Kick-off: four-axis delta picking robot, 600 mm, 3 kg

Packing plants want a fast ceiling-mounted robot that lifts items off a belt, turns them and sets them in trays. They run their lines themselves and pay for every repair, so their own fitters must be able to change wearing parts at the line with hand tools, without taking the robot down. We plan 200 a year.

**Work**
- Payload 3 kg, with its centre up to 50 mm below the tool face.
- Picking area 600 mm in diameter over at least 120 mm of height. In the middle 400 mm, at least 200 mm of height.
- 100 cycles a minute at full payload on a 25-305-25 mm path (up, across, down) in the middle of the area.
- Turn the item at least 180° each way. An item of 0.01 kg m² must make a quarter turn in 0.25 s.
- Repeatability 0.1 mm.

**Fit**
- The frame has three mounting faces 120° apart, each with two M16 bolts 11.5° apart on a 600 mm circle and a 10 mm dowel midway between them.
- Above these faces there is 250 mm of room in the frame's middle, but only 30 mm where the arms may swing up.
- Everything except the gripped item stays inside a 1,000 mm circle.
- Mass at most 60 kg.
- Tool face to ISO 9409-1-31.5-4-M5. Gripper and air hose are the customer's.
- Supply 230 V, 3.4 kW. Drives and controller sit in a separate cabinet.

**Conditions**
- Dry, dusty hall up to 35 °C, two or three shifts, wiped down but not hosed.
- The load must not sink when power fails. If control is lost at full speed, the machine must catch its own arms without breaking a link.

We have milling, turning, sheet metal, welding, painting and assembly in house, and regular suppliers for castings, forgings, mouldings, extrusions, composites, springs, gears, electronics, coatings and drive components.

---

**How far the links reach**

I begin with the 1,000 mm circle, because it caps the arms. With the shoulders 140 mm from the centre and 260 mm arms, a level elbow lies at 400 mm. Whatever hangs on the elbow, leads included, needs about another 50 mm. A 300 mm arm would take that to 490 mm, almost the whole radius, and would raise the shoulder torque by 15%. I keep 260 mm, with 600 mm rods and the platform's ball pairs 60 mm from its centre.

I lay out a work space 600 mm wide and 240 mm high. An arm then needs 22.5° up, when the platform is at the top rim on its side, and 79.2° down. A full cylinder doesn't work: at its bottom rim shoulder and platform ball are 832 mm apart, and arm and rod in line reach only 860. The rods' forces soar there. So the lowest 90 mm narrow to a 450 mm floor, and the controller keeps the tool inside.

**What the shoulders must give**

I allow 5 g at the payload, gravity included. Payload, platform and half the rods are about 5.4 kg, so the force is 5.4 × 49 = 265 N. With the platform centred, one pair of rods may carry 1.2 times that on a lever of about 0.25 m, which is 79 N m. Arm and rotor inertia bring it to an estimated 100 N m.

A 1 kW servo gives 3.18 N m, 9.55 at peak. Through 10:1 that is only 30 N m continuous, and I estimate 54 N m rms at 115 cycles a minute, the rate I size for. Through 20:1 at 94% it gives 60 N m, 180 at peak, and 900°/s. Three such motors and a small fourth add up to 3.1 kW; the next size up would break the supply limit.

The reducer is a bought two-stage planetary, rated 130 N m and 390 in an emergency stop. The estimated peak of 100 stays under 130, though the motor could exceed it, so the drives' torque limit has to be set to 130 / (20 × 0.94) = 6.9 N m at the motor. Its bearing pair carries the arm directly. The brake holds 4 × 20 = 80 N m. A pair of rods at its worst, scaled from 5 g to 1 g, asks at most 2 × 635 / 5 × 0.26 = 66. The arm and what hangs on its elbow add about 2.

The motor is in line with the shoulder, under a closed ABS cover, since dust rules out vents. I estimate 68 W of loss. An aluminium sleeve round the reducer's steel barrel leads heat to the casting (1.2 W/K) and the cover passes 0.6, so the rise is 68 / 1.8 = 38 K.

**When an arm runs away**

At 27.7° up an arm reaches the mounting plane, and near 30°, with all three raised, springs and arms would meet. The software limit is therefore 23° up and 80° down, and polyurethane buffers begin half a degree later. They sit in a ring between wall and arm, where a 16 mm steel pin in the arm runs in a groove. Stops on the rods or platform would load the joints I want to protect.

A buffer has about 5,400 N m/rad. Three arms together bring an estimated 25 J each: √(2 × 25 / 5,400) = 0.096 rad, so they stop near 29°. One alone may bring 105 J downward, which gives 0.197 rad and about 1,070 N m. Two 10 mm dowels take that into the wall, so the reducer's gears have to stop only the motor's rotor, though its bearings feel the blow. The rotor's share, up to 355 N m, is an estimate close under the 390 allowed, so it is to be tested.

**Joints that let go**

Closed rod ends would have to be unscrewed and renewed whole at each repair, and would pass a crash on to the rods. I use open cups on 16 mm hardened balls, held by two springs of 88 N at each end of a rod pair. The acetal liner's seat ends 12° short of the ball's equator and goes on as a cone. The ball stays seated up to 176 / tan 12° = 828 N along the rod. With friction of 0.1 the socket jumps off near 1,600 N.

In the middle of the work space a rod carries 1.2 × 265 / 2 = 160 N, if the pair shares the load evenly. At the worst place I estimate 635 N, against 770 for the rod's swing there. The rods are 16 × 13 mm carbon tube. At 100 GPa one buckles at about 5 kN, so the joint gives way first. A fitter spreads a pair to take it off, then punches the worn liner out from behind.

The arms are milled from 7075 plate, with pockets that leave a 12 mm web. At 200 robots a year, plate needs no tooling, and one set-up fixes shoulder, elbow and zero hole to each other.

**The fourth axis**

A motor on the base with a telescopic shaft would keep about 1 kg off the platform. That shaft would have to stretch from 500 to about 770 mm, through two universal joints and a spline, all of which wear and add play. A 100 W servo with a 10:1 reducer on the platform costs about 1 × 49 × 0.3 = 15 N m at a shoulder, which I have. It gives 3 N m; the quarter turn needs 100 rad/s² × 0.01 = 1 N m. The payload tilts the crossed roller bearing with 147 N × 69 mm = 10 N m, of 46 allowed.

The price is two flexing leads. They run from keyed plugs under the base along one arm and one rod, clipped so that they bend only in three loops. With a plug at each end they are changed from below, with all covers on.

**One body, with the wiring inside**

A welded base would need many plates, and long tight seams to keep dust out of three housings and a deck. I sand cast it in A356 on one core, which leaves three drive housings joined by a hollow deck. Power and encoder leads run inside, from two connectors on top. A reamed hole in each mounting pad indexes the milling of the drive seats and later takes the frame's dowel. The covers and the cap over the encoder board are moulded ABS on foam gaskets, with brass sleeves under the screws.

Assembly starts with the base hung in a stand. Reducers go in from the motor side, stop rings and arms from the other. Then come sleeves, adapters, motors and wiring, then the platform and rods, and last the leads, the zeros set with a pin through arm, ring and wall, and the covers.

**Against the brief**

- Payload 3 kg, 50 mm below the face: met for the bearing, 10 N m of 46, but not shown for the rods. Their margin, 635 N against 770, is an estimate and is to be tested with the payload's tilt. Whether 635 includes that tilt, 147 N × 96 mm = 14 N m, must be worked out first; past 770 the springs must be stronger.
- Picking area: met. 600 mm over 150 mm of height (120 asked), and at least 450 mm over all 240 (400 over 200 asked).
- 100 cycles a minute: to be tested; the estimate allows 115.
- Rotation: met, 360° each way, with 3 N m against 1.
- Repeatability 0.1 mm: to be tested, and my main doubt, since at the rim it may be missed. In the middle, weight holds the teeth on one flank. Between centre and rim some arms' load changes sign, and there it holds neither. Reducers with 3 arcmin would leave 0.23 mm of play at the elbow, so I take dearer ones with 1 arcmin, which leave 0.076. At mid-height and 200 mm out, one slack arm then shifts the tool by up to 0.076 × 1.4 = 0.11 mm, about 0.05 to either side of its mean. Two shift it by up to 0.19, or over 0.09 to either side, which leaves little for all other errors. At the rim, 300 mm out, two can shift it by 0.076 × 2.8 = 0.21, just over 0.1 to either side, so there the play alone can break the limit if weight doesn't hold the teeth. Before release their load there has to be worked out; if it changes sign, the shoulders need reducers with less play.
- Frame bolts and dowels: met, with M16 holes 11.5° apart on 600 mm and a reamed 10 mm hole midway.
- Tool face: met for threads, pilot, dowel hole and outside. The flange is turned to the standard's 40 mm; at 46, a tool that centres on the outside wouldn't fit.
- Room above: met in the middle, where the cap stands 209 mm over the faces. Where the arms swing, it is met in work but just missed in the hardest upward blow: an arm rises about 20 mm, but the leads on one of them bow up to about 31 and may brush the frame. Their clip near the elbow must move from the arm's back to its side; the loop's length and bends are then to be worked out again.
- 1,000 mm circle: covers reach about 860 mm and the elbow's lead loop about 900 with the arm near level. How far the loop swings out at speed is to be tested.
- Mass: about 50 kg by estimate, so met; to be weighed.
- Supply: 3.1 kW of motor rating; the draw with losses is to be measured.
- Heat at 35 °C: about 73 °C at the motor, to be tested.
- Dust and shift work: the drives and the base's wiring are closed in, but the greased ball cups are open, so how long the liners last is to be tested, as is the life of the flexing leads and reducers.
- Power failure: the brakes hold the load, on the figure above. How far a moving load drops before they close is to be tested.
- Lost control: to be tested. In the hardest blows the rods jump off their balls. The platform and its load can then fly out, so the cell needs an interlocked guard that holds them; its strength is to be worked out from their speed. Afterwards the buffer is renewed and the reducer's bearings are checked.
- Repairs at the line: met for leads, liners and springs. For a buffer the arm has to come off, and the new block is glued in. The encoders' back-up cell lies under the cap, which has only 41 mm of headroom to come off. The board's leads stand about 48 mm over the deck, so the cap must be made lower, and taking it off is then to be tried. The times are to be tested.

**A platform that can fly off, and two misses**

The model that follows still has the clip on the arm's back, and the guard isn't specified. Both hold up release, the guard first. So do the cap's height and the open sums for the rods and the rim.

design.py (build123d, millimetres) builds the pieces and their assembly, and ends with product, the parts list, where each made piece names the folder of its shop programs. Its other words: bodies: what moves as one, the first standing still; joins: how the copies of a body hold; joints: a tree, each at 0 in the pose drawn; loops: pins that close a linkage; couples: gears, screws, belts and cables; springs: their two ends; cables: drawn only; order: each copy with the way it comes from, and how far; show: about six seconds of the product at work; stands: false if it is held, hung or bolted down; mounted: what a wall, door or bench holds; in_place: wound, tied or threaded where it sits; yearly: how many are made in a year; spec: the ratings, loads, sizes and flows of such a product; drives: what moves each axis; tools: tool points with their payload; unit: two parts of one bought reducer or screw. Part 1 of 3:

FILE: design.py
"""Ceiling-mounted delta picking robot: three arm axes and a rotation servo, 600 mm, 3 kg.

Each arm has its own frame: r (x) outward, t (y) along the shoulder axis toward the motor,
z up from the shoulder axes. Outlines are lists of corners (u, v, corner radius), anticlockwise.
"""
import functools
import math

from build123d import *


# ---- Axes and links
HEADINGS = (210, 330, 90)  # of arms 1, 2 and 3
SHOULDER_R = 140
ARM_L = 260
ROD_L = 600
PAIR_W = 95  # between the two balls of a pair
PLATFORM_R = 60
POSE = 6  # of the upper arms above level
# With all three arms raised, the elbow springs meet the arms at 30.4 degrees and the rods the housings at 31.8; at 27.7 an arm reaches the pads' plane.
SWING_UP, SWING_DOWN = 23, 80  # from level
OVERRUN = 0.5  # from the software limits to the buffers
WORK_D, WORK_H, WORK_DROP = 600, 240, 32
WORK_FLOOR_D, WORK_CONE_H = 450, 90  # it narrows to its floor, which keeps the linkage away from where the rods' forces soar
PAYLOAD, PAYLOAD_G = 3, 5  # kg, and what it feels at the rated 115 cycles a minute, gravity included
ELBOW_R = SHOULDER_R + ARM_L * math.cos(math.radians(POSE))
ELBOW_Z = ARM_L * math.sin(math.radians(POSE))
LEAN = math.degrees(math.asin((ELBOW_R - PLATFORM_R) / ROD_L))
PLATFORM_Z = ELBOW_Z - ROD_L * math.cos(math.radians(LEAN))

# ---- Threads and fits
PITCH = {3: 0.5, 4: 0.7, 5: 0.8, 6: 1, 8: 1.25, 10: 1.5, 12: 1.75, 16: 1.5}  # M16 is the bulkhead sockets' fine thread
TAP_DRILL = {3: 2.5, 4: 3.3, 5: 4.2, 6: 5, 8: 6.8, 10: 8.5, 12: 10.2, 16: 14.5}
CLEARANCE = {3: 3.4, 4: 4.5, 5: 5.5, 6: 6.6, 8: 9}
COUNTERBORE_D = 11  # for M6 heads
PILOT_PLAY = 0.03  # comes off each spigot
LEAD_IN = 0.5
PIN_PRESS = 0.02  # comes off the hole for a diamond pin's shank, by an undersize reamer

# ---- Base: one casting, parted under the pads
PARTING_Z, DECK_Z, PAD_Z = 119, 139, 141
WALL = 8
WALL_T, WALL_IN_T, MOUTH_T = 39.5, 57, 155  # a housing's two wall faces, and its open end
HOUSING = [(254.5, PARTING_Z, 0), (0, PARTING_Z, 0), (2, 66, 20), (48, 15, 20), (50, -22, 15), (142, -98, 8), (188, -91, 220), (229, -76, 6), (251.5, 30, 900)]
HOUSING_ROOM = [(246, 130, 6), (8, 130, 6), (10, 69, 14), (56, 18, 26), (57.5, -18.5, 9), (143.5, -90, 6), (186, -83, 200), (222, -70, 5), (243.5, 30, 850)]
DECK_R, DECK_LOW_Z = 134, 75  # the hollow deck between the housings
PAD = [(326, WALL_T, 18), (302, 150, 10), (254.5, 152, 3)]
PAD_FACE = [(268, 30, 0), (340, 30, 0), (340, 160, 0), (235, 160, 0)]  # the raised seat
PAD_CIRCLE, PAD_HOLE_ANGLES, PAD_HOLE_D = 600, (12.8, 24.3), 17.5  # for M16 bolts
DATUM_D, DATUM_DEPTH = 10, 12  # a reamed hole in each pad: it indexes the drive seats and dowels the robot to its frame
WALL_EDGE = 2
PRINT_T = 190  # end of the core prints
EYE_AT, EARTH_AT = (201, 68), (221, 140)
EYE_BOSS_D, EYE_BOSS_Z, EYE_THREAD_L, DECK_THREAD_L, COVER_THREAD_L = 26, 106, 23, 10, 12
DECK_BOSS_D, DECK_BOSS_Z, BOSS_BLEND = 12, 123, 2.5  # they keep the deck's outside threads blind
OPENING_D = 76  # under the cap
EARTH_RAIL, EARTH_RAIL_Z, EARTH_THREAD_L = (54, 14), 92, 9  # a rib in the middle of the deck's floor, under the opening
EARTH_LUGS, EARTH_LUG_PITCH = 5, 10  # one for each earth conductor
LUG_T, LOCK_WASHER_T = 0.8, 0.5
BULKHEAD_AT = (-21, 14)  # the two sockets of axis 4 lie beside the rib
CLIP_POST_AT, CLIP_POST_D, CLIP_POST_Z = (63, 17), 14, 53  # under the deck, for the clip that relieves their plugs
SEAT_T, SEAT_D = 54, 121  # for the reducer's flange
RING_SEAT_T, RING_SEAT_D = 45, 141
LUG_D, LUG_L = 16, 20  # behind the cover screws

# ---- Motor cover
COVER_WALL = 3
GASKET_GAP, GASKET_T, GASKET_W, GASKET_HOLE_D = 1, 1.5, 6, 10
COVER_FLANGE_T, COVER_SIDE_T, COVER_END_T, COVER_BEVEL = 165, 364, 372, 8
COVER_FLANGE = [(251.5, 134.5, 10), (1, 134.5, 10), (2.5, 66, 20), (48.5, 15, 20), (50.5, -21.5, 15), (142, -97.5, 8), (188, -90.5, 220), (228.5, -75.5, 6), (249.5, 30, 900)]
COVER_ROOT = [(250.3, 105, 8), (113, 105, 8), (87, 133.5, 8), (3.5, 133.5, 42), (4, 67, 20), (50, 15.5, 20), (52, -21, 15), (143, -96.5, 10), (233.8, -45, 10), (248.8, 31, 730)]
COVER_BLEND = [(250.5, 107.5, 8), (114.5, 107.5, 8), (90, 133.7, 8), (3, 133.7, 42), (3.4, 66.6, 20), (49.4, 15.3, 20), (51.4, -21.3, 15), (143.5, -96.7, 10), (233.2, -48.5, 10), (249, 31, 730)]
COVER_END = [(222, 96, 16), (114, 99, 10), (73, 128, 15), (17, 128, 30), (12, 80, 28), (63, 27, 20), (66, -22, 18), (143, -83, 16), (207, -41, 16), (219, 30, 500)]
COVER_SCREWS = [(241, 125), (124, 125), (221, -68.5), (11, 125)]
COVER_BOSS_D = 9.6
LIMITER_D, LIMITER_BORE = 6, 4.3  # metal sleeves under the heads of the cover and cap screws

# ---- Top cap, connectors and board
CAP_H, CAP_ROOT_R, CAP_TOP_R, CAP_WALL = 211, 57.5, 48.5, 2.5
CAP_HEADING = 150  # of its ridge
RIDGE_H, RIDGE_W, RIDGE_OUT, RIDGE_BLEND = 198, 44, 4, 1.5
CAP_FLANGE_D, CAP_FLANGE_H, CAP_SCREW_CIRCLE, CAP_SCREW_ANGLES = 146, 5, 132, (45, 135, 225, 315)
CONNECTOR_R, CONNECTOR_HEADINGS = 100, (240, 60)  # encoders in front, power behind
CONNECTOR_SCREWS, CONNECTOR_CUT = (83, 32), (66, 35, 5.5)  # size 10B bulkhead housing
CONNECTOR_L, CONNECTOR_W, CONNECTOR_FOOT, CONNECTOR_SEAM, CONNECTOR_H = 70, 43, 4, 31, 85
PIVOT_AT, PEG_AT = (13, 19.5), (9.5, 41)
BOARD_D, BOARD_HOLE_D, BOARD_T, STANDOFF_L = 100, 28, 1.6, 15
BOARD_SCREW_CIRCLE, BOARD_SCREW_ANGLES = 91, (30, 150, 270)
CELL_R, CELL_ANGLE, CELL_HOLES, CELL_HOLE_D = 26, 330, (6, 23.2), 2.6  # the AA holder and its two rivets
HEADER_R, HEADER_ANGLES = 36, {"arm 2": 55, "axis 4": 100, "arm 3": 145, "trunk": 198, "arm 1": 250}

# ---- Shoulder drive, along t: a size 90 flange reducer and a 100 mm servo
STAGE_RATIOS = (5, 4)
RATIO = math.prod(STAGE_RATIOS)
RING_GEAR_D = 72
OUTPUT_T, OUTPUT_D, OUTPUT_PILOT_D, OUTPUT_CIRCLE = 23, 63, 31.5, 50
OUTPUT_SCREW_ANGLES = range(45, 360, 45)  # ISO 9409-1-50-7-M6; the dowel takes the eighth place
REDUCER_D, REDUCER_NOSE_T, REDUCER_END_T = 90, 30, 140
REDUCER_FLANGE_D, REDUCER_FLANGE_L, REDUCER_CIRCLE = 118, 8, 109
REDUCER_SCREW, REDUCER_SCREW_ANGLES = 5, range(28, 360, 45)
MAIN_BEARING, MAIN_BEARING_T = (60, 78, 10), (38, 62)  # 71812, a preloaded pair
INPUT_BEARING, INPUT_BEARING_T = (30, 42, 7), 131  # 6806
SLOW_GEARS_T, FAST_GEARS_T = (83, 102), (111, 125)
PLANET_ANGLES = (0, 120, 240)
CLAMP_T, CLAMP_X = 160, 14.5
KEY_HOLE, KEY_SPOT_D = (CLAMP_X, 40, CLAMP_T), 10  # lets a key reach the clamp screw
ADAPTER_BORE, ADAPTER_CIRCLE, ADAPTER_PLATE_T, ADAPTER_SEAT_T = 50, 70, 166, 170
CORNERS = (45, 135, 225, 315)
MOTOR_T, MOTOR_L, MOTOR_W, MOTOR_CORNER_D, MOTOR_FLANGE_L = 182, 170, 100, 135, 10
MOTOR_PILOT_D, MOTOR_PILOT_L, MOTOR_CIRCLE, MOTOR_SHAFT_D = 95, 3, 115, 19
MOTOR_TURN = 135  # its plugs point into the cover's lobe
ADAPTER_RECESS_L, O_RING, O_GROOVE = 3.2, (86, 2), (87.8, 2.7, 1.3)  # groove: mean diameter, width, depth
PLUG_T, PLUG_R, ENCODER_PLUG_TURN = (283, 333), 58, 50
POWER_PLUG, ENCODER_PLUG = (22, 32, 42), (17, 27, 36)  # thread, height of the elbow, length of the tail
SLEEVE_D, SLEEVE_PLAY, ADAPTER_COLLAR_D, ADAPTER_COLLAR_T = 99, 0.2, 96, 154  # the heat sleeve, and the step that shuts it in
MOTOR_TORQUE, MOTOR_PEAK, MOTOR_RPM, EFFICIENCY = 3.18, 9.55, 3000, 0.94

# ---- Stop ring
RING_D, RING_T, RING_CHAMFER = 136, 22, 1
STOP_R, STOP_ANGLE, STOP_PIN = 56.5, 25, (16, 45)  # the arm's dowel
GROOVE_W, GROOVE_DEPTH = 17, 19.5
BUFFER_W, BUFFER_L, BUFFER_H, BUFFER_R = 20, 34, 18, 55.5  # across, along and above the groove's floor
SHOE_T, SHOE_CORNER = 5, 1  # a hard plate that spreads the pin's blow over the whole block
PIN_LEAD = 24  # a block lies along a tangent; the pin meets its shoe so far short of where that touches
SLOT_FROM, SLOT_L = STOP_PIN[0] / 2 - PIN_LEAD, SHOE_T + BUFFER_L
SLOT_LEAD = OVERRUN + math.degrees(math.asin(PIN_LEAD / STOP_R))
SLOT_ANGLES = (STOP_ANGLE - SWING_DOWN - SLOT_LEAD, STOP_ANGLE + SWING_UP + SLOT_LEAD)
BETWEEN_SCREWS = [(a + 22.5) % 360 for a in REDUCER_SCREW_ANGLES]  # the wall's other holes lie under the reducer's flange, which closes them
RING_SCREW_ANGLES, RING_DOWEL_ANGLES = [BETWEEN_SCREWS[k] for k in (0, 6)], [BETWEEN_SCREWS[k] for k in (2, 4)]  # the screws lie on the groove's floor
REDUCER_DOWEL_ANGLE, ZERO_ANGLE = BETWEEN_SCREWS[1], BETWEEN_SCREWS[7]
RING_BOLT_ANGLES, RING_BOLT_GRIP, RING_COUNTERBORE_D = (108, BETWEEN_SCREWS[3]), 16.5, 10  # where the ring is solid
RING_DOWEL, RING_DOWEL_DEPTH = (10, 24), 16.5  # the ring's two take the buffers' torque into the wall, past the reducer
RING_DOWEL_SEAT = RING_DOWEL[0] - 0.03  # in the wall, by an undersize dowel reamer: a press fit
RING_DOWEL_DRILL, RING_DOWEL_BORE = 9.8, 10.1  # in the ring, with room: the reducer's nose alone centres it
REDUCER_DOWEL = (6, 8, 6)  # a diamond pin, as in the arms: it clocks the reducer, which its pilot centres
REDUCER_DOWEL_SEAT = REDUCER_DOWEL[0] - PIN_PRESS  # in the wall
ZERO_D, ZERO_CLEARANCE = 6, 7  # with the arm level, a setting pin passes through arm and ring into the wall

# ---- Upper arm: x from the shoulder to the elbow
ARM_W, TIP_W, TIP_X = 40, 46, 238
HUB_R, BOSS_R = 42, 10.5
ARM_BACK = [(0, HUB_R), (135, 42.5), (254, 26.5)]  # an arc
ARM_BELLY = [(240, 4.5), (131, -6.5), (16, -38.8)]  # an arc
POCKET_DEPTH, POCKET_CORNER = 28, 3.5
POCKETS = [[(204, 30), (221, 7), (241, 25.5)], [(196, 32.5), (165, 4.5), (213, 8.5)], [(135, 37.5), (156, 2), (183, 32.5)],
           [(129, 39), (106, -6), (150, 1)], [(87, 38), (99, -8), (121, 37)], [(80, 39), (54, -18), (92, -9)]]
HUB_RECESS_D, HUB_PAD_D, SPIGOT_L = 66, 62, 4
ARM_DOWEL, ARM_DOWEL_DEPTH = (6, 8, 6), 9  # a diamond pin: diameter, length of its shank and of its head
STOP_PIN_DRILL, STOP_PIN_DEPTH = 15.5, 28
STOP_PIN_SEAT = STOP_PIN[0] - 0.03  # an undersize dowel reamer: a press fit
SIDE_HOLE_AT = (96, -8)
SIDE_CLIP_ANGLE, TOP_CLIP_X, CLIP_THREAD_L = 15, 244, 8

# ---- Ball joints and rods
BALL_D, NECK_D, STUD_AF, STUD_COLLAR_D, STUD_COLLAR_L = 16, 7, 13, 14.6, 5
STUD_REACH = (PAIR_W - TIP_W) / 2  # from the shoulder to the ball's centre
STUD_PILOT_D, STUD_PILOT_L, STUD_SEAT_L, STUD_THREAD, STUD_L = 10, 4, 5, 8, 18
STUD_RELIEF, NECK_FILLET, SHOULDER_FILLET, BALL_FLAT_D = (6.2, 2.5), 1, 0.5, 4
DOME_D, SHANK_D, SOCKET_L, POLE_D, SOCKET_LIP = 27, 21, 64, 4, 2
SCOOP = [(12, SOCKET_LIP), (22.5, 5), (29.5, SHANK_D / 2)]  # an arc: from the ball's centre, and across
TUBE_D = 16
TUBE_BORE, TUBE_LAP, GLUE_GAP, TUBE_END_PLAY = 13, 22, 0.2, 0.5  # the bonding jig sets the rod's length within the end play
LINER_D, LINER_FOOT_D, BALL_PLAY, GREASE_D, GREASE_FLOOR = 20, 6, 0.06, 6, -8.2
FLARE = 12  # the seat ends so many degrees short of the ball's equator, and goes on as a cone
BARB, BARB_TOP, BARB_W, BARB_PLAY = 0.12, (0.7, 1), 1.3, 0.05  # a bead round the liner, and its groove in the socket
PIN_AT, PIN_D, PIN_L, PIN_CHAMFER, BUSH_SCREW_DEPTH = 34, 6, 42.2, 0.3, 10
BUSH_D, BUSH_ROOT_D, BUSH_BORE, BUSH_FROM, BUSH_TO, BUSH_GROOVE = 15, 8.3, 6.1, 10.6, 21, (14.8, 18.4)
SPRING_D = 12
SPRING_WIRE, SPRING_COILS = 1.8, 27  # 88 N as fitted
HOOK_REACH, HOOK_GAP = 13.6, 8.6  # open hooks: they pass over a bush's groove root, and keep the coils 1 clear of its flanges
SPRING_FREE = round((SPRING_COILS + 1) * SPRING_WIRE + 2 * HOOK_REACH, 1)
SPRING_L = PAIR_W + SPRING_D - SPRING_WIRE
SPRING_OFFSET = sum(BUSH_GROOVE) / 2

# ---- Platform and axis 4: z from the plane of the balls
PLATE_D, PLATE_TOP, PLATE_LOW, LOBE_R, LOBE_BLEND = 78, -11, -27, 9, 9
LOBE_KNEE_R, LOBE_INNER_D = 39, 80
LOBE_HOLE_R, LOBE_HOLE_D = 47, 5
WRIST_HEADING = 150  # of the servo's plugs
WRIST_RATIO, WRIST_TORQUE, WRIST_PEAK = 10, 0.32, 0.95
WRIST_D, WRIST_NOSE_Z, WRIST_FLANGE_D, WRIST_FLANGE_L, WRIST_CIRCLE = 47, -31, 72, 4, 67  # size 47 flange reducer
WRIST_SCREW_ANGLES = range(0, 360, 45)
WRIST_OUTPUT_D, WRIST_OUTPUT_Z, WRIST_OUTPUT_CIRCLE, WRIST_OUTPUT_THREAD_L = 28, -34, 20, 6.5  # its output flange
WRIST_OUTPUT_ANGLES, WRIST_DOWEL_ANGLE = (22.5, 112.5, 202.5, 292.5), 67.5  # between the tool's holes
WRIST_DOWEL, FLANGE_DOWEL_DEPTH, FLANGE_COUNTERBORE_D = (3, 3, 4), 3.5, 6  # a diamond pin, as in the arms
WRIST_BEARING, WRIST_BEARING_Z = (25, 41, 8), -30.5  # crossed rollers
WRIST_GEARS_Z, WRIST_RING_GEAR_D = (-19.5, -12.5), 36
WRIST_HUB_D, WRIST_CLAMP_AT, SERVO_SHAFT_D, SERVO_SHAFT_L = 19, (2.5, 6.5, -3.5), 8, 14  # the clamp hub and the seat of its screw
SERVO_Z, SERVO_W, SERVO_L, SERVO_FLANGE_L, SERVO_PILOT_D, SERVO_CIRCLE = 4, 40, 104, 5, 30, 46
SERVO_SCREW_ANGLES, SERVO_CAP_SCREW_ANGLES = (135, 315), (45, 225)
SERVO_PLUG_Z = (69, 99)  # power, encoder
FLANGE_D, FLANGE_TOP, FLANGE_FACE, FLANGE_SEAT_Z = 40, -31.6, -45.5, -36.5
TOOL_CIRCLE, TOOL_THREAD_L, TOOL_PILOT_D, TOOL_PILOT_L = 31.5, 8, 20, 6  # holes and pilot of ISO 9409-1-31.5-4-M5
TOOL_DOWEL_D, TOOL_DOWEL_DEPTH, TOOL_DOWEL_ANGLE = 5, 7, 135  # the same standard
QUARTERS = (0, 90, 180, 270)
SHOULDER_Z = -PLATFORM_Z - FLANGE_FACE

# ---- Leads
POWER_LEAD_D, LEAD_D, EARTH_LEAD_D = 10, 4.5, 3
FLEX_D, LEAD_PLAY, CLIP_T, CLIP_REACH = 7, 0.1, 1.2, 14  # the two leads of axis 4
CLIP_AXIS = CLIP_T + FLEX_D / 2 + LEAD_PLAY
BULKHEAD_HEX_L, BULKHEAD_DEPTH, INSERT_D = 4, 9, 8.4  # M12, IEC 61076-2, with female contacts
POWER_PINS, SIGNAL_PINS, PIN_CIRCLE = (4, 1.5), (8, 0.8), 5.5  # number and diameter; all on one circle
FLEX_PLUG_REACH, FLEX_PLUG_ELBOW, FLEX_PLUG_TAIL = 8.5, 21.5, 32
ROD_TIES_AT, ROD_TIE_TURN, ROD_TIE_W = (210, 220), 45, 3.6  # along rod 5, and from its outer side away from rod 6
COLLAR_AT, COLLAR_T, COLLAR_REACH, COLLAR_TURN = 275, 8, 28, 5  # on the same rod; its clip aims the leads inward, square to the rod
SERVO_TIE_Z, SERVO_TIE_W, TIE_T = (46, 87.5), 4.8, 1.2
BRACKET_T, BRACKET_R, BRACKET_NOTCH, BRACKET_JOG, BRACKET_TAB_W = 2, 2, 1, 10, 14  # it lies on the servo's back, and steps over its top
BRACKET_LOW, BRACKET_NECK, BRACKET_WEB_Z, BRACKET_TOP = 40, (93, 99), SERVO_Z + SERVO_L + 0.5, 128
SERVO_OUTLET = (SERVO_W / 2 + FLEX_D / 2 + LEAD_PLAY, BRACKET_JOG - SERVO_W / 2 + CLIP_AXIS)  # of the encoder's plug
SERVO_CLIP_AT = (SERVO_OUTLET[0] + FLEX_D / 2 - CLIP_REACH, 121)  # x and z of its screw

UP = (Align.CENTER, Align.CENTER, Align.MIN)
DOWN = (Align.CENTER, Align.CENTER, Align.MAX)


# ---------------------------------------------------------------- sketches and features

def polar(r, angle):
    return r * math.cos(math.radians(angle)), r * math.sin(math.radians(angle))


def circle_of(d, angles):
    return [polar(d / 2, a) for a in angles]


def swung(point, angle):
    """A point of the plan, turned about the robot's axis."""
    c, s = polar(1, angle)
    return (point[0] * c - point[1] * s, point[0] * s + point[1] * c, *point[2:])


def threefold(points):
    return [swung(p, a) for a in (0, 120, 240) for p in points]


def across(t):
    """The plane of r and z at t; its normal points away from the motor."""
    return Plane.XZ.offset(-t)


def facing(at, way):
    return Plane(origin=at, z_dir=way).location


def rounded(corners):
    with BuildSketch() as sketch:
        Polygon(*[c[:2] for c in corners], align=None)
        for u, v, radius in corners:
            if radius:
                fillet(sketch.vertices().sort_by_distance((u, v, 0))[0], radius)
    return sketch.sketch


def inset(corners, by):
    """The outline that lies parallel inside another."""
    inner = []
    for a, b, c in zip([corners[-1], *corners], corners, [*corners[1:], corners[0]]):
        p, q = (Vector(b[:2]) - Vector(a[:2])).normalized(), (Vector(c[:2]) - Vector(b[:2])).normalized()
        shift = Vector(-p.Y - q.Y, p.X + q.X) * (by / (1 + p.dot(q)))
        inner.append((b[0] + shift.X, b[1] + shift.Y, b[2] and max(b[2] - math.copysign(1, p.cross(q).Z) * by, 1)))
    return inner


def section(*points):
    """The half section (radius, z) of a round piece."""
    with BuildSketch(Plane.XZ) as sketch:
        Polygon(*points, align=None)
    return sketch.sketch


def band(inner, outer, z0, z1):
    return section((inner / 2, z0), (outer / 2, z0), (outer / 2, z1), (inner / 2, z1))


@functools.cache
def drilled(d, depth):
    """A blind hole that runs down from z = 0 and ends in the drill's point."""
    with BuildPart() as hole:
        revolve(section((0, 1), (0, -depth - 0.3 * d), (d / 2, -depth), (d / 2, 1)), Axis.Z)
    return hole.part


@functools.cache
def tapped(d, depth):
    """A blind thread, drilled two pitches deeper."""
    with BuildPart() as hole:
        add(drilled(TAP_DRILL[d], depth + 2 * PITCH[d]))
        with Locations((0, 0, 1)):
            Cylinder(d / 2, depth + 1, align=DOWN)
    return hole.part


@functools.cache
def seat(d, depth):
    """A flat-bottomed bore with a lead-in."""
    with BuildPart() as hole:
        revolve(section((0, 0), (0, -depth), (d / 2, -depth), (d / 2, -LEAD_IN), (d / 2 + LEAD_IN, 0)), Axis.Z)
    return hole.part


@functools.cache
def stud_hole():
    with BuildPart() as hole:
        add(seat(STUD_PILOT_D, STUD_SEAT_L))
        Cylinder(STUD_THREAD / 2, TIP_W / 2, align=DOWN)
    return hole.part


# ---------------------------------------------------------------- base

def on_connector(heading):
    """A connector's place on the deck; its x runs along its length."""
    return Rot(0, 0, heading) * Pos(CONNECTOR_R, 0, DECK_Z) * Rot(0, 0, 90)


CONNECTOR_HOLES = [swung((CONNECTOR_R + v * CONNECTOR_SCREWS[1] / 2, u * CONNECTOR_SCREWS[0] / 2), a) for a in CONNECTOR_HEADINGS for u in (-1, 1) for v in (-1, 1)]
CAP_HOLES = circle_of(CAP_SCREW_CIRCLE, [CAP_HEADING + a for a in CAP_SCREW_ANGLES])
BOARD_HOLES = circle_of(BOARD_SCREW_CIRCLE, BOARD_SCREW_ANGLES)
PAD_HOLES = [p for a in HEADINGS for p in circle_of(PAD_CIRCLE, [a + b for b in PAD_HOLE_ANGLES])]
EYE_HOLES = [swung(EYE_AT, a) for a in HEADINGS]
DATUM_HOLES = circle_of(PAD_CIRCLE, [a + sum(PAD_HOLE_ANGLES) / 2 for a in HEADINGS])
EARTH_HOLE = swung(EARTH_AT, HEADINGS[0])
ON_RAIL = Rot(0, 0, CONNECTOR_HEADINGS[1]) * Pos(0, 0, EARTH_RAIL_Z)
LUG_HOLES = [swung((0, (k - (EARTH_LUGS - 1) / 2) * EARTH_LUG_PITCH), CONNECTOR_HEADINGS[1]) for k in range(EARTH_LUGS)]
BULKHEAD_HOLES = [swung((BULKHEAD_AT[0], s * BULKHEAD_AT[1]), CONNECTOR_HEADINGS[1]) for s in (-1, 1)]  # power, encoder
CLIP_POST = swung(CLIP_POST_AT, CONNECTOR_HEADINGS[1])
WALL_THREADS = circle_of(REDUCER_CIRCLE, [*REDUCER_SCREW_ANGLES, *RING_SCREW_ANGLES, *RING_BOLT_ANGLES])
RING_DOWEL_HOLES = circle_of(REDUCER_CIRCLE, RING_DOWEL_ANGLES)
REDUCER_DOWEL_AT, ZERO_AT = circle_of(REDUCER_CIRCLE, (REDUCER_DOWEL_ANGLE, ZERO_ANGLE))
SECTORS = [Rot(0, 0, a) for a in HEADINGS]


@functools.cache
def housing_outside():
    """A drive housing below the parting, run out to the end of its core print."""
    low = min(c[1] for c in HOUSING) - 2
    draft = (PARTING_Z - low) * math.tan(math.radians(1.1))
    with BuildPart() as housing:
        extrude(across(PRINT_T) * rounded(HOUSING), PRINT_T - WALL_T + 1)
        with BuildSketch(Plane.YZ):
            Polygon((WALL_T, PARTING_Z), (WALL_T + draft, low), (PRINT_T - draft, low), (PRINT_T, PARTING_Z), align=None)
        extrude(amount=2 * SHOULDER_R, both=True, mode=Mode.INTERSECT)
        wall = housing.faces().sort_by(Axis.Y)[0]
        fillet([e for e in wall.edges() if e.center().Z < DECK_LOW_Z and (e.center().X > DECK_R or e.center().Z < 0)], WALL_EDGE)
    return housing.part


def clip_post():
    """It hangs under the deck, with draft and a blend at its root."""
    r, root, blend = CLIP_POST_D / 2, CLIP_POST_D / 2 + 1, BOSS_BLEND
    with BuildPart() as post:
        revolve(Plane.XZ * rounded([(0, CLIP_POST_Z, 0), (r, CLIP_POST_Z, 1), (root, DECK_LOW_Z, blend), (root + blend + 1, DECK_LOW_Z, 0), (root + blend + 1, DECK_LOW_Z + 1, 0), (0, DECK_LOW_Z + 1, 0)]), Axis.Z)
    return post.part


@functools.cache
def base_outside(stock=0):
    """Housings, deck and pads as the pattern has them, with stock on top."""
    outer = HOUSING[0][0]
    plan = threefold([(DECK_R, WALL_T, 0), *PAD, (outer, PRINT_T, 0), (0, PRINT_T, 0), (0, DECK_R / math.cos(math.radians(30)), 0)])
    deck = threefold([(DECK_R, MOUTH_T + 15, 0), swung((DECK_R, -100, 0), 120)])
    with BuildPart() as body:
        extrude(Plane.XY.offset(PARTING_Z).rotated((0, 0, HEADINGS[2])) * rounded(deck), DECK_LOW_Z - PARTING_Z, taper=2)
        fillet(body.edges().group_by(Axis.Z)[0], 6)
        with Locations(*SECTORS):
            add(housing_outside())
        fillet([e for e in body.edges(Select.NEW) if e.center().Z < PARTING_Z - 1], 3)
        with Locations(CLIP_POST):
            add(clip_post())
        rise = PAD_Z + stock - PARTING_Z
        top = inset(plan, rise * math.tan(math.radians(3)))
        loft([Pos(0, 0, z) * SECTORS[2] * rounded(c) for z, c in ((PARTING_Z, plan), (PAD_Z + stock, top))], ruled=True)
        with BuildSketch(Plane.XY.offset(DECK_Z + stock)) as sunk:  # the deck lies below the pads' seats
            Circle(PAD_CIRCLE)
            with Locations(*SECTORS):
                add(rounded(PAD_FACE), mode=Mode.SUBTRACT)
        extrude(amount=PAD_Z - DECK_Z, mode=Mode.SUBTRACT)
    return body.part


@functools.cache
def housing_room():
    with BuildPart() as room:
        extrude(across(MOUTH_T + 5) * rounded(HOUSING_ROOM), MOUTH_T + 5 - WALL_IN_T)
        fillet(room.edges().group_by(Axis.Y)[0], 4)
    return room.part


def roof_boss(d, low):
    """It hangs from the roof of the deck, with a blend at its root."""
    r, roof = d / 2, HOUSING_ROOM[0][1]
    with BuildPart() as boss:
        revolve(Plane.XZ * rounded([(0, low, 0), (r, low, 0), (r, roof, BOSS_BLEND), (r + BOSS_BLEND + 1, roof, 0), (r + BOSS_BLEND + 1, DECK_Z, 0), (0, DECK_Z, 0)]), Axis.Z)
    return boss.part


@functools.cache
def base_room():
    """What the core leaves hollow: the three housings and the deck that joins them."""
    chamber = threefold([(DECK_R - WALL, MOUTH_T - WALL, 8), swung((DECK_R - WALL, -76, 8), 120)])
    roof = HOUSING_ROOM[0][1]
    with BuildPart() as room:
        extrude(Pos(0, 0, DECK_LOW_Z + WALL) * SECTORS[2] * rounded(chamber), roof - DECK_LOW_Z - WALL)
        fillet(room.edges().group_by(Axis.Z)[0] + room.edges().group_by(Axis.Z)[-1], 4)
        with Locations(*SECTORS):
            add(housing_room())
        with Locations((0, 0, roof - 1)):
            Cylinder(OPENING_D / 2, 30, align=UP)
        with Locations(*EYE_HOLES):
            add(roof_boss(EYE_BOSS_D, EYE_BOSS_Z), mode=Mode.SUBTRACT)
        with Locations(*CONNECTOR_HOLES, *CAP_HOLES, EARTH_HOLE):
            add(roof_boss(DECK_BOSS_D, DECK_BOSS_Z), mode=Mode.SUBTRACT)
        with Locations(*[s * facing((r, MOUTH_T - LUG_L, z), (0, 1, 0)) for s in SECTORS for r, z in COVER_SCREWS]):
            Cylinder(LUG_D / 2, LUG_L + 6, align=UP, mode=Mode.SUBTRACT)
        with BuildSketch(Plane(ON_RAIL).offset(2)):
            SlotOverall(*EARTH_RAIL, rotation=90)
        extrude(amount=-15, mode=Mode.SUBTRACT)
        fillet([e for e in room.edges(Select.LAST) if abs(e.center().Z - DECK_LOW_Z - WALL) < 0.1 and math.hypot(e.center().X, e.center().Y) < OPENING_D / 2], BOSS_BLEND)
    return room.part


@functools.cache
def drive_seat():
    """All that is milled away for one drive and its cover."""
    with BuildPart() as cut:
        with Locations((SHOULDER_R - 20, MOUTH_T, 0)):
            Box(360, 45, 320, align=(Align.CENTER, Align.MIN, Align.CENTER))
        with Locations(facing((SHOULDER_R, SEAT_T, 0), (0, 1, 0))):
            Cylinder(SEAT_D / 2, 10, align=UP)
            add(seat(REDUCER_D, SEAT_T - RING_SEAT_T))
        with Locations(facing((SHOULDER_R, RING_SEAT_T, 0), (0, 1, 0))):
            Cylinder(RING_SEAT_D / 2, 10, align=DOWN)
        for d, points in ((REDUCER_SCREW, WALL_THREADS), (RING_DOWEL_SEAT, RING_DOWEL_HOLES), (REDUCER_DOWEL_SEAT, [REDUCER_DOWEL_AT]), (ZERO_D, [ZERO_AT])):
            with Locations(*[facing((SHOULDER_R + r, RING_SEAT_T, z), (0, 1, 0)) for r, z in points]):
                Cylinder(d / 2, SEAT_T - RING_SEAT_T, align=UP)
        with Locations(*[facing((r, MOUTH_T, z), (0, 1, 0)) for r, z in COVER_SCREWS]):
            add(tapped(4, COVER_THREAD_L))
    return cut.part


def make_base():
    with BuildPart() as base:
        add(base_outside())
        add(base_room(), mode=Mode.SUBTRACT)
        with Locations(*SECTORS):
            add(drive_seat(), mode=Mode.SUBTRACT)
        with Locations(*[(*p, PAD_Z) for p in PAD_HOLES]):
            Hole(PAD_HOLE_D / 2, PAD_Z - PARTING_Z + 1)
        with Locations(*[(*p, PAD_Z) for p in DATUM_HOLES]):
            add(drilled(DATUM_D, DATUM_DEPTH), mode=Mode.SUBTRACT)
            add(seat(DATUM_D, 2 * LEAD_IN), mode=Mode.SUBTRACT)
        with Locations(*[(*p, DECK_Z) for p in EYE_HOLES]):
            add(tapped(12, EYE_THREAD_L), mode=Mode.SUBTRACT)
        with BuildSketch(*[Plane(on_connector(a)) for a in CONNECTOR_HEADINGS]):
            RectangleRounded(*CONNECTOR_CUT)
        extrude(amount=-12, mode=Mode.SUBTRACT)
        for d, holes in ((4, CONNECTOR_HOLES + CAP_HOLES), (3, BOARD_HOLES), (6, [EARTH_HOLE])):
            with Locations(*[(*p, DECK_Z) for p in holes]):
                add(tapped(d, DECK_THREAD_L), mode=Mode.SUBTRACT)
        with Locations(ON_RAIL):
            Box(EARTH_RAIL[1] + 2, EARTH_RAIL[0] + 2, 3, align=UP, mode=Mode.SUBTRACT)
        with Locations(*[(*p, EARTH_RAIL_Z) for p in LUG_HOLES]):
            add(tapped(4, EARTH_THREAD_L), mode=Mode.SUBTRACT)
        with Locations(*[(*p, DECK_LOW_Z - 1) for p in BULKHEAD_HOLES]):  # M16 x 1.5
            Cylinder(8, WALL + 2, align=UP, mode=Mode.SUBTRACT)
        with Locations(facing((*CLIP_POST, CLIP_POST_Z), (0, 0, -1))):
            add(tapped(4, CLIP_THREAD_L), mode=Mode.SUBTRACT)
    return base.part


# ---------------------------------------------------------------- covers

@functools.cache
def cover_shell(wall):
    """The cover's deep part: its skin, or with a wall the room inside it."""
    bevel = wall * math.tan(math.radians(22.5))
    rows = [(COVER_FLANGE_T - 0.5 - wall, inset(COVER_BLEND, wall)), (COVER_FLANGE_T + 3 - bevel, inset(COVER_ROOT, wall)),
            (COVER_SIDE_T - bevel, inset(COVER_END, wall)), (COVER_END_T - wall, inset(COVER_END, COVER_BEVEL + bevel))]
    with BuildPart() as shell:
        loft([across(t) * rounded(c) for t, c in rows], ruled=True)
        fillet([e for e in shell.edges() if e.bounding_box().size.Y < 0.1 and e.center().Y > COVER_SIDE_T - 5], 7 - wall)
    return shell.part


@functools.cache
def cover_skin():
    rim = MOUTH_T + GASKET_GAP
    with BuildPart() as skin:
        loft([across(rim) * rounded(COVER_FLANGE), across(COVER_FLANGE_T) * rounded(inset(COVER_FLANGE, 0.2))], ruled=True)
        add(cover_shell(0))
    return skin.part


@functools.cache
def cover_room():
    with BuildPart() as room:
        loft([across(MOUTH_T - 1) * rounded(inset(COVER_FLANGE, COVER_WALL - 0.1)), across(COVER_FLANGE_T - COVER_WALL) * rounded(inset(COVER_FLANGE, COVER_WALL + 0.1))], ruled=True)
        add(cover_shell(COVER_WALL))
    return room.part


@functools.cache
def cover_boss():
    """It passes through the gasket. The metal sleeve in it takes the screw's force and sets the gasket's squeeze."""
    with BuildPart() as boss:
        Cone(COVER_BOSS_D / 2 - 0.15, COVER_BOSS_D / 2, COVER_FLANGE_T - MOUTH_T - 1, align=UP)
    return boss.part


COVER_BOSSES = [facing((r, MOUTH_T, z), (0, 1, 0)) for r, z in COVER_SCREWS]


def make_motor_cover():
    with BuildPart() as cover:
        add(cover_skin())
        add(cover_room(), mode=Mode.SUBTRACT)
        with Locations(*COVER_BOSSES):
            add(cover_boss())
            Cylinder(LIMITER_D / 2, COVER_FLANGE_T - MOUTH_T, align=UP, mode=Mode.SUBTRACT)
    return cover.part


def cover_gasket_outline():
    with BuildSketch() as gasket:
        add(rounded(COVER_FLANGE))
        add(rounded(inset(COVER_FLANGE, GASKET_W)), mode=Mode.SUBTRACT)
        with Locations(*COVER_SCREWS):
            Circle(GASKET_HOLE_D / 2 + 3)
            Circle(GASKET_HOLE_D / 2, mode=Mode.SUBTRACT)
    return gasket.sketch


def make_cover_gasket():
    with BuildPart() as gasket:
        extrude(cover_gasket_outline(), GASKET_T)
    return gasket.part


@functools.cache
def cap_shell(wall):
    """The cap above its flange: its skin, or with a wall the room inside it."""
    slope = (CAP_ROOT_R - CAP_TOP_R) / CAP_H
    low = -1 if wall else GASKET_GAP + 1
    with BuildPart() as ridge:
        with BuildSketch(Plane.XY.offset(low)):
            with Locations((CAP_ROOT_R / 2, 0)):
                RectangleRounded(CAP_ROOT_R + 2 * (RIDGE_OUT - wall - slope * low), RIDGE_W + 2 * (slope * (RIDGE_H - low) - wall), 18 - wall)
        extrude(amount=RIDGE_H - wall - low, taper=math.degrees(math.atan(slope)))
        fillet(ridge.edges().group_by(Axis.Z)[-1], 4 - wall)
    with BuildPart() as shell:
        with Locations((0, 0, low)):
            Cone(CAP_ROOT_R - wall - slope * low, CAP_TOP_R - wall + slope * wall, CAP_H - wall - low, align=UP, rotation=(0, 0, 180))
        fillet(shell.edges().group_by(Axis.Z)[-1], 3.5 - wall)
        add(ridge.part)
        fillet([e for e in shell.edges(Select.NEW) if e.center().Z > low + 1], RIDGE_BLEND + wall)
    return shell.part


@functools.cache
def cap_skin():
    with BuildPart() as skin:
        with Locations((0, 0, GASKET_GAP)):
            Cone(CAP_FLANGE_D / 2, CAP_FLANGE_D / 2 - 0.08, CAP_FLANGE_H - GASKET_GAP, align=UP)
        add(cap_shell(0))
        fillet([e for e in skin.edges(Select.NEW) if abs(e.center().Z - CAP_FLANGE_H) < 0.1], 1.2)
    return skin.part


def make_top_cap():
    with BuildPart() as cap:
        add(cap_skin())
        add(cap_shell(CAP_WALL), mode=Mode.SUBTRACT)
        with Locations(*circle_of(CAP_SCREW_CIRCLE, CAP_SCREW_ANGLES)):
            Cylinder(LIMITER_D / 2, CAP_FLANGE_H, align=UP, mode=Mode.SUBTRACT)
    return cap.part


def cap_gasket_outline():
    with BuildSketch() as gasket:
        Circle(CAP_FLANGE_D / 2)
        Circle(CAP_ROOT_R - CAP_WALL, mode=Mode.SUBTRACT)
        with Locations(*circle_of(CAP_SCREW_CIRCLE, CAP_SCREW_ANGLES)):
            Circle(LIMITER_D / 2 + 0.2, mode=Mode.SUBTRACT)
    return gasket.sketch


def make_cap_gasket():
    with BuildPart() as gasket:
        extrude(cap_gasket_outline(), GASKET_T)
    return gasket.part


def make_encoder_board():
    with BuildPart() as board:
        Cylinder(BOARD_D / 2, BOARD_T, align=UP)
        Hole(BOARD_HOLE_D / 2)
        with Locations(*BOARD_HOLES):
            Hole(1.6)
        with Locations(*[swung((CELL_R + s * CELL_HOLES[0], s * CELL_HOLES[1]), CELL_ANGLE) for s in (-1, 1)]):
            Hole(CELL_HOLE_D / 2)
    return board.part


# ---------------------------------------------------------------- shoulder: made pieces

RING_H = RING_SEAT_T - RING_T
RING_FLOOR = RING_H - GROOVE_DEPTH
SHOES = [Rot(0, 0, a) * Pos(BUFFER_R, s * SLOT_FROM, RING_FLOOR + BUFFER_H / 2) * Rot(-90 * s, 0, 0) for a, s in zip(SLOT_ANGLES, (-1, 1))]  # z points into the block


def make_stop_ring():
    """z = 0 lies on the wall, z points toward the arm. Each buffer stands in a slot that is open at both sides, where it can bulge."""
    first, last = SLOT_ANGLES
    with BuildPart() as ring:
        revolve(band(REDUCER_D, RING_D, 0, RING_H), Axis.Z)
        chamfer(ring.edges().filter_by(GeomType.CIRCLE), RING_CHAMFER)
        revolve(Rot(0, 0, first) * band(2 * STOP_R - GROOVE_W, 2 * STOP_R + GROOVE_W, RING_FLOOR, RING_H), Axis.Z, last - first, mode=Mode.SUBTRACT)
        with Locations(*[Rot(0, 0, a) * Pos(0, s * (SLOT_FROM + SLOT_L / 2), RING_FLOOR) for a, s in zip(SLOT_ANGLES, (-1, 1))]):
            Box(RING_D, SLOT_L, GROOVE_DEPTH, align=(Align.MIN, Align.CENTER, Align.MIN), mode=Mode.SUBTRACT)
        with Locations(*[(*p, RING_H) for p in circle_of(REDUCER_CIRCLE, RING_BOLT_ANGLES)]):
            CounterBoreHole(CLEARANCE[REDUCER_SCREW] / 2, RING_COUNTERBORE_D / 2, RING_H - RING_BOLT_GRIP)
        with Locations(*circle_of(REDUCER_CIRCLE, RING_SCREW_ANGLES)):
            Hole(CLEARANCE[REDUCER_SCREW] / 2)
        with Locations(*[facing((*p, 0), (0, 0, -1)) for p in RING_DOWEL_HOLES]):
            add(drilled(RING_DOWEL_DRILL, RING_DOWEL_DEPTH), mode=Mode.SUBTRACT)
            add(seat(RING_DOWEL_BORE, RING_DOWEL_DEPTH - 0.5), mode=Mode.SUBTRACT)
        with Locations(ZERO_AT):
            Hole(ZERO_CLEARANCE / 2)
    return ring.part


def shoe_outline():
    with BuildSketch() as outline:
        RectangleRounded(BUFFER_W, BUFFER_H, SHOE_CORNER)
    return outline.sketch


def make_stop_shoe():
    with BuildPart() as shoe:
        extrude(shoe_outline(), SHOE_T)
    return shoe.part


def make_heat_sleeve():
    """It leads the motor's heat from the adapter past the reducer's steel barrel, to its flange on the casting."""
    with BuildPart() as sleeve:
        revolve(band(REDUCER_D + SLEEVE_PLAY, SLEEVE_D, SEAT_T + REDUCER_FLANGE_L, ADAPTER_COLLAR_T - SLEEVE_PLAY), Axis.Z)
        chamfer(sleeve.edges().filter_by(GeomType.CIRCLE), LEAD_IN)
    return sleeve.part


def motor_square():
    with BuildSketch() as square:
        Rectangle(MOTOR_W, MOTOR_W)
        Circle(MOTOR_CORNER_D / 2, mode=Mode.INTERSECT)
    return square.sketch


def make_motor_adapter():
    floor = MOTOR_T - ADAPTER_RECESS_L
    with BuildPart() as adapter:
        revolve(band(0, REDUCER_D, REDUCER_END_T, ADAPTER_PLATE_T), Axis.Z)
        revolve(band(0, ADAPTER_COLLAR_D, ADAPTER_COLLAR_T, ADAPTER_PLATE_T), Axis.Z)
        extrude(Plane.XY.offset(ADAPTER_PLATE_T) * motor_square(), MOTOR_T - ADAPTER_PLATE_T)
        with Locations((0, 0, MOTOR_T)):
            add(seat(MOTOR_PILOT_D, ADAPTER_RECESS_L), mode=Mode.SUBTRACT)
            with Locations(*circle_of(MOTOR_CIRCLE, CORNERS)):
                Hole(4)
            with Locations(*circle_of(ADAPTER_CIRCLE, CORNERS)):
                CounterBoreHole(CLEARANCE[6] / 2, COUNTERBORE_D / 2, MOTOR_T - ADAPTER_SEAT_T)
        with Locations(facing((0, 0, REDUCER_END_T), (0, 0, -1))):
            add(seat(ADAPTER_BORE, MOTOR_T - REDUCER_END_T), mode=Mode.SUBTRACT)
        revolve(band(O_GROOVE[0] - O_GROOVE[1], O_GROOVE[0] + O_GROOVE[1], floor - O_GROOVE[2], floor), Axis.Z, mode=Mode.SUBTRACT)
        with Locations(facing(KEY_HOLE, (0, 1, 0))):
            Cylinder(3, KEY_HOLE[1], align=DOWN, mode=Mode.SUBTRACT)
            Cylinder(KEY_SPOT_D / 2, 10, align=UP, mode=Mode.SUBTRACT)
    return adapter.part


def arm_outline():
    nose, chin = (Vector(ARM_L, 0) + Vector(polar(BOSS_R, a)) for a in (35, 200))
    with BuildSketch() as outline:
        with BuildLine():
            ThreePointArc(*ARM_BACK)
            Line(ARM_BACK[-1], nose)
            ThreePointArc(nose, (ARM_L, -BOSS_R), chin)
            RadiusArc(chin, ARM_BELLY[0], -11)
            ThreePointArc(*ARM_BELLY)
            ThreePointArc(ARM_BELLY[-1], (-HUB_R, 0), ARM_BACK[0])
        make_face()
        fillet(outline.vertices().sort_by_distance((*ARM_BACK[-1], 0))[0], 6)
    return outline.sketch


def arm_pockets():
    return [rounded([(*p, POCKET_CORNER) for p in corners]) for corners in POCKETS]


def top_clip_place():
    """On the arm's back, near the tip: x runs across the arm."""
    back = Edge.make_three_point_arc(*[(x, 0, z) for x, z in ARM_BACK])
    u = min((k / 500 for k in range(501)), key=lambda k: abs((back @ k).X - TOP_CLIP_X))
    return Plane(origin=back @ u, x_dir=(0, 1, 0), z_dir=(back % u).cross(Vector(0, 1, 0)))

def make_upper_arm():
    side, floor = ARM_W / 2, POCKET_DEPTH - ARM_W / 2
    with BuildPart() as arm:
        extrude(across(0) * arm_outline(), TIP_W / 2, both=True)
        with Locations((TIP_X, side, 0), (TIP_X, -side - 10, 0)):  # only the tip has the full width
            Box(2 * ARM_L, 10, 4 * HUB_R, align=(Align.MAX, Align.MIN, Align.CENTER), mode=Mode.SUBTRACT)
        with Locations(facing((0, side, 0), (0, 1, 0))):
            Cylinder(HUB_PAD_D / 2, OUTPUT_T - side, align=UP)
            Cylinder((OUTPUT_PILOT_D - PILOT_PLAY) / 2, OUTPUT_T - side + SPIGOT_L, align=UP)
        chamfer(arm.edges().group_by(Axis.Y)[-1], LEAD_IN)
        for pocket in arm_pockets():
            extrude(across(floor) * pocket, POCKET_DEPTH, dir=(0, -1, 0), mode=Mode.SUBTRACT)
        with Locations(facing((0, floor, 0), (0, -1, 0))):
            Cylinder(HUB_RECESS_D / 2, POCKET_DEPTH, align=UP, mode=Mode.SUBTRACT)
        with Locations(across(floor)):
            with Locations(*circle_of(OUTPUT_CIRCLE, OUTPUT_SCREW_ANGLES)):
                Hole(CLEARANCE[6] / 2, ARM_W)
        with Locations(across(side)):
            with Locations(ZERO_AT):
                Hole(ZERO_D / 2)
        with Locations(facing((OUTPUT_CIRCLE / 2, OUTPUT_T, 0), (0, 1, 0))):
            add(drilled(ARM_DOWEL[0] - PIN_PRESS, ARM_DOWEL_DEPTH), mode=Mode.SUBTRACT)
        x, z = polar(STOP_R, STOP_ANGLE)
        with Locations(facing((x, side, z), (0, 1, 0))):
            add(drilled(STOP_PIN_DRILL, STOP_PIN_DEPTH), mode=Mode.SUBTRACT)
            add(seat(STOP_PIN_SEAT, STOP_PIN_DEPTH - 0.5), mode=Mode.SUBTRACT)
        with Locations(*[facing((ARM_L, s * TIP_W / 2, 0), (0, s, 0)) for s in (-1, 1)]):
            add(stud_hole(), mode=Mode.SUBTRACT)
        with Locations(facing((SIDE_HOLE_AT[0], -side, SIDE_HOLE_AT[1]), (0, -1, 0)), top_clip_place().location):
            add(tapped(4, CLIP_THREAD_L), mode=Mode.SUBTRACT)
    return arm.part


# ---------------------------------------------------------------- ball joints and rods

def stud_section():
    """From where the ball meets the neck, down; the ball's centre is the origin."""
    neck = -math.sqrt(BALL_D ** 2 - NECK_D ** 2) / 2
    collar, pilot, r = STUD_COLLAR_L - STUD_REACH, -STUD_REACH - STUD_PILOT_L, (STUD_PILOT_D - PILOT_PLAY) / 2
    tip, root, thread = -STUD_REACH - STUD_L, STUD_RELIEF[0] / 2, pilot - STUD_RELIEF[1]
    return [(NECK_D / 2, neck), (NECK_D / 2, collar + 6), (STUD_AF / 2 - 0.5, collar), (STUD_COLLAR_D / 2, collar - 0.8), (STUD_COLLAR_D / 2, -STUD_REACH),
            (r, -STUD_REACH), (r, pilot + 0.5), (r - 0.5, pilot), (root, pilot), (root, thread), (STUD_THREAD / 2, thread), (STUD_THREAD / 2, tip + 1), (STUD_THREAD / 2 - 1, tip), (0, tip)]


def make_ball_stud():
    points, pole = stud_section(), math.sqrt(BALL_D ** 2 - BALL_FLAT_D ** 2) / 2
    with BuildPart() as stud:
        with BuildSketch(Plane.XZ) as profile:
            with BuildLine():
                ThreePointArc((BALL_FLAT_D / 2, pole), (BALL_D / 2, 0), points[0])
                Polyline(*points, (0, pole), (BALL_FLAT_D / 2, pole))
            make_face()
            fillet(profile.vertices().sort_by_distance((*points[0], 0))[0], NECK_FILLET)
            fillet(profile.vertices().sort_by_distance((*points[5], 0))[0], SHOULDER_FILLET)
        revolve(axis=Axis.Z)
        with BuildSketch(Plane.XY.offset(-STUD_REACH)):
            Circle(STUD_COLLAR_D)
            RegularPolygon(STUD_AF / 2, 6, major_radius=False, mode=Mode.SUBTRACT)
        extrude(amount=STUD_COLLAR_L, mode=Mode.SUBTRACT)
    return stud.part


def socket_section():
    """From where the dome meets the shank, down to the tube's end."""
    r = SHANK_D / 2
    return [(r, -math.sqrt(DOME_D ** 2 - SHANK_D ** 2) / 2), (r, 1.5 - SOCKET_L), (r - 1.5, -SOCKET_L)]


def make_socket():
    """The ball's centre is the origin; the cup opens toward +x and the shank runs down."""
    points = socket_section()
    with BuildPart() as socket:
        with BuildSketch(Plane.XZ):
            with BuildLine():
                ThreePointArc((0, DOME_D / 2), (DOME_D / 2, 0), points[0])
                Polyline(*points, (0, -SOCKET_L), (0, DOME_D / 2))
            make_face()
        revolve(axis=Axis.Z)
        with BuildSketch(Plane.XZ):  # the open side, scooped so that the rod can swing sideways
            with BuildLine():
                ThreePointArc(*[(x, -s) for s, x in SCOOP])
                Polyline((SCOOP[-1][1], -SCOOP[-1][0]), (DOME_D, -SCOOP[-1][0]), (DOME_D, DOME_D), (SOCKET_LIP, DOME_D), (SOCKET_LIP, -SCOOP[0][0]))
            make_face()
        extrude(amount=DOME_D, both=True, mode=Mode.SUBTRACT)
        Sphere(LINER_D / 2, rotation=(0, 90, 0), mode=Mode.SUBTRACT)
        with Locations(facing((0, 0, 0), (1, 0, 0))):
            Cylinder(LINER_D / 2, DOME_D, align=UP, mode=Mode.SUBTRACT)
            Cylinder(LINER_D / 2 + BARB + BARB_PLAY, BARB_W, align=UP, mode=Mode.SUBTRACT)
            Hole(POLE_D / 2)
        with Locations(facing((0, 0, -SOCKET_L), (0, 0, -1))):
            add(seat(TUBE_D + GLUE_GAP, TUBE_LAP + TUBE_END_PLAY), mode=Mode.SUBTRACT)
        with Locations(facing((0, 0, -PIN_AT), (0, 1, 0))):
            Hole(PIN_D / 2)
    return socket.part


def liner_rim():
    """The liner's outside from its equator up to its rim: a ramp, the bead, and a flank over which a worn liner is pushed out."""
    r = LINER_D / 2
    return [(r, 0), *[(r + BARB, z) for z in BARB_TOP], (r, BARB_W), (r, SOCKET_LIP)]


def liner_seat():
    """The liner's inside: the cone's mouth, where it meets the ball's seat, and the edge of the grease pocket."""
    inner, flare = (BALL_D + BALL_PLAY) / 2, math.radians(FLARE)
    return [(inner / math.cos(flare) + SOCKET_LIP * math.tan(flare), SOCKET_LIP), polar(inner, -FLARE), (GREASE_D / 2, -math.sqrt(inner ** 2 - GREASE_D ** 2 / 4))]


def make_liner():
    """An open cup about the ball's centre, with its mouth toward +z. A punch through the socket's pole pushes a worn one out by its floor."""
    # The springs' 176 N keep the ball seated up to 830 N along the rod; from about 1,600 N (greased, friction 0.1) it climbs the cone and the socket jumps off.
    inner, outer = (BALL_D + BALL_PLAY) / 2, LINER_D / 2
    foot = (LINER_FOOT_D / 2, -math.sqrt(outer ** 2 - LINER_FOOT_D ** 2 / 4))
    mouth, seat_end, pocket = liner_seat()
    with BuildPart() as liner:
        with BuildSketch(Plane.XZ):
            with BuildLine():
                RadiusArc(foot, (outer, 0), -outer)
                Polyline(*liner_rim(), mouth, seat_end)
                RadiusArc(seat_end, pocket, inner)
                Polyline(pocket, (pocket[0], GREASE_FLOOR), (0, GREASE_FLOOR), (0, foot[1]), foot)
            make_face()
        revolve(axis=Axis.Z)
    return liner.part


def make_cross_pin():
    with BuildPart() as pin:
        Cylinder((PIN_D - PILOT_PLAY) / 2, PIN_L)
        chamfer(pin.edges().filter_by(GeomType.CIRCLE), PIN_CHAMFER)
        with Locations(*[facing((0, 0, s * PIN_L / 2), (0, 0, s)) for s in (-1, 1)]):
            add(tapped(4, BUSH_SCREW_DEPTH), mode=Mode.SUBTRACT)
    return pin.part


def bush_section():
    r, root = BUSH_D / 2, BUSH_ROOT_D / 2
    return [(r - LEAD_IN, BUSH_TO), (r, BUSH_TO - LEAD_IN), (r, BUSH_GROOVE[1]), (root, BUSH_GROOVE[1]), (root, BUSH_GROOVE[0]), (r, BUSH_GROOVE[0]), (r, BUSH_FROM)]


def make_spring_bush():
    bore = BUSH_BORE / 2
    with BuildPart() as bush:
        revolve(section((bore, BUSH_TO), *bush_section(), (bore, BUSH_FROM)), Axis.Z)
    return bush.part


def make_tension_spring():
    with BuildPart() as spring:
        revolve(band(SPRING_D - 2 * SPRING_WIRE, SPRING_D, 0, SPRING_L), Axis.Z)
    return spring.part


def make_rod_tube():
    with BuildPart() as tube:
        revolve(band(TUBE_BORE, TUBE_D, SOCKET_L - TUBE_LAP - ROD_L, TUBE_LAP - SOCKET_L), Axis.Z)
    return tube.part


def collar_outline():
    with BuildSketch() as outline:
        with Locations((0, COLLAR_REACH / 2)):
            SlotCenterToCenter(COLLAR_REACH, SHANK_D, rotation=90)
    return outline.sketch


def make_lead_collar():
    """It is bonded to rod 5, and carries the clip at the top of the platform's loop."""
    with BuildPart() as collar:
        extrude(collar_outline(), -COLLAR_T)
        add(seat(TUBE_D + GLUE_GAP, COLLAR_T), mode=Mode.SUBTRACT)
        with Locations((0, COLLAR_REACH)):
            Hole(2)
    return collar.part


# ---------------------------------------------------------------- platform

FLANGE_HOLES = circle_of(WRIST_OUTPUT_CIRCLE, WRIST_OUTPUT_ANGLES)
WRIST_DOWEL_AT = polar(WRIST_OUTPUT_CIRCLE / 2, WRIST_DOWEL_ANGLE)


def platform_plan():
    with BuildSketch() as plan:
        Circle(PLATE_D / 2)
        with Locations(*SECTORS):
            Rectangle(PLATFORM_R + LOBE_R + 1, TIP_W, align=(Align.MIN, Align.CENTER))
        fillet([v for v in plan.vertices() if abs(math.hypot(v.X, v.Y) - PLATE_D / 2) < 0.1 and min(abs(abs(swung((v.X, v.Y), -a)[1]) - TIP_W / 2) for a in HEADINGS) < 0.1], LOBE_BLEND)
    return plan.sketch


def lobe_edge():
    """A lobe from the side: up from the plate's underside, round the studs' boss and back down."""
    under, over = (Vector(PLATFORM_R, 0) + Vector(polar(LOBE_R, a)) for a in (-53, 115))
    with BuildLine() as edge:
        Line((LOBE_KNEE_R, PLATE_LOW), under)
        ThreePointArc(under, (PLATFORM_R + LOBE_R, 0), over)
        Line(over, (LOBE_KNEE_R - 9, -4))
    return edge.line


def make_platform():
    with BuildSketch() as waste:
        with BuildLine():
            add(lobe_edge())
            Polyline((LOBE_KNEE_R - 9, -4), (LOBE_KNEE_R - 9, 20), (80, 20), (80, -40), (LOBE_KNEE_R, -40), (LOBE_KNEE_R, PLATE_LOW))
        make_face()
    with BuildPart() as platform:
        extrude(Plane.XY.offset(PLATE_LOW) * platform_plan(), LOBE_R + 1 - PLATE_LOW)
        for sector in SECTORS:
            extrude(sector * across(0).location * waste.sketch, TIP_W / 2 + 1, both=True, mode=Mode.SUBTRACT)
        with BuildSketch(Plane.XY.offset(PLATE_TOP)):  # only the lobes rise above the plate
            Circle(PLATFORM_R)
            with Locations(*SECTORS):
                Rectangle(2 * PLATFORM_R, TIP_W, align=(Align.MIN, Align.CENTER), mode=Mode.SUBTRACT)
            Circle(LOBE_INNER_D / 2)
        extrude(amount=30, mode=Mode.SUBTRACT)
        with Locations((0, 0, PLATE_TOP)):
            add(seat(WRIST_D, PLATE_TOP - PLATE_LOW), mode=Mode.SUBTRACT)
            with Locations(*circle_of(WRIST_CIRCLE, [WRIST_HEADING + a for a in WRIST_SCREW_ANGLES])):
                Hole(CLEARANCE[3] / 2)
        with Locations(*circle_of(2 * LOBE_HOLE_R, HEADINGS)):  # H7: a setting bar between one of them and the tool's dowel hole zeroes axis 4
            Hole(LOBE_HOLE_D / 2)
        with Locations(*[sector * facing((PLATFORM_R, s * TIP_W / 2, 0), (0, s, 0)) for sector in SECTORS for s in (-1, 1)]):
            add(stud_hole(), mode=Mode.SUBTRACT)
    return platform.part
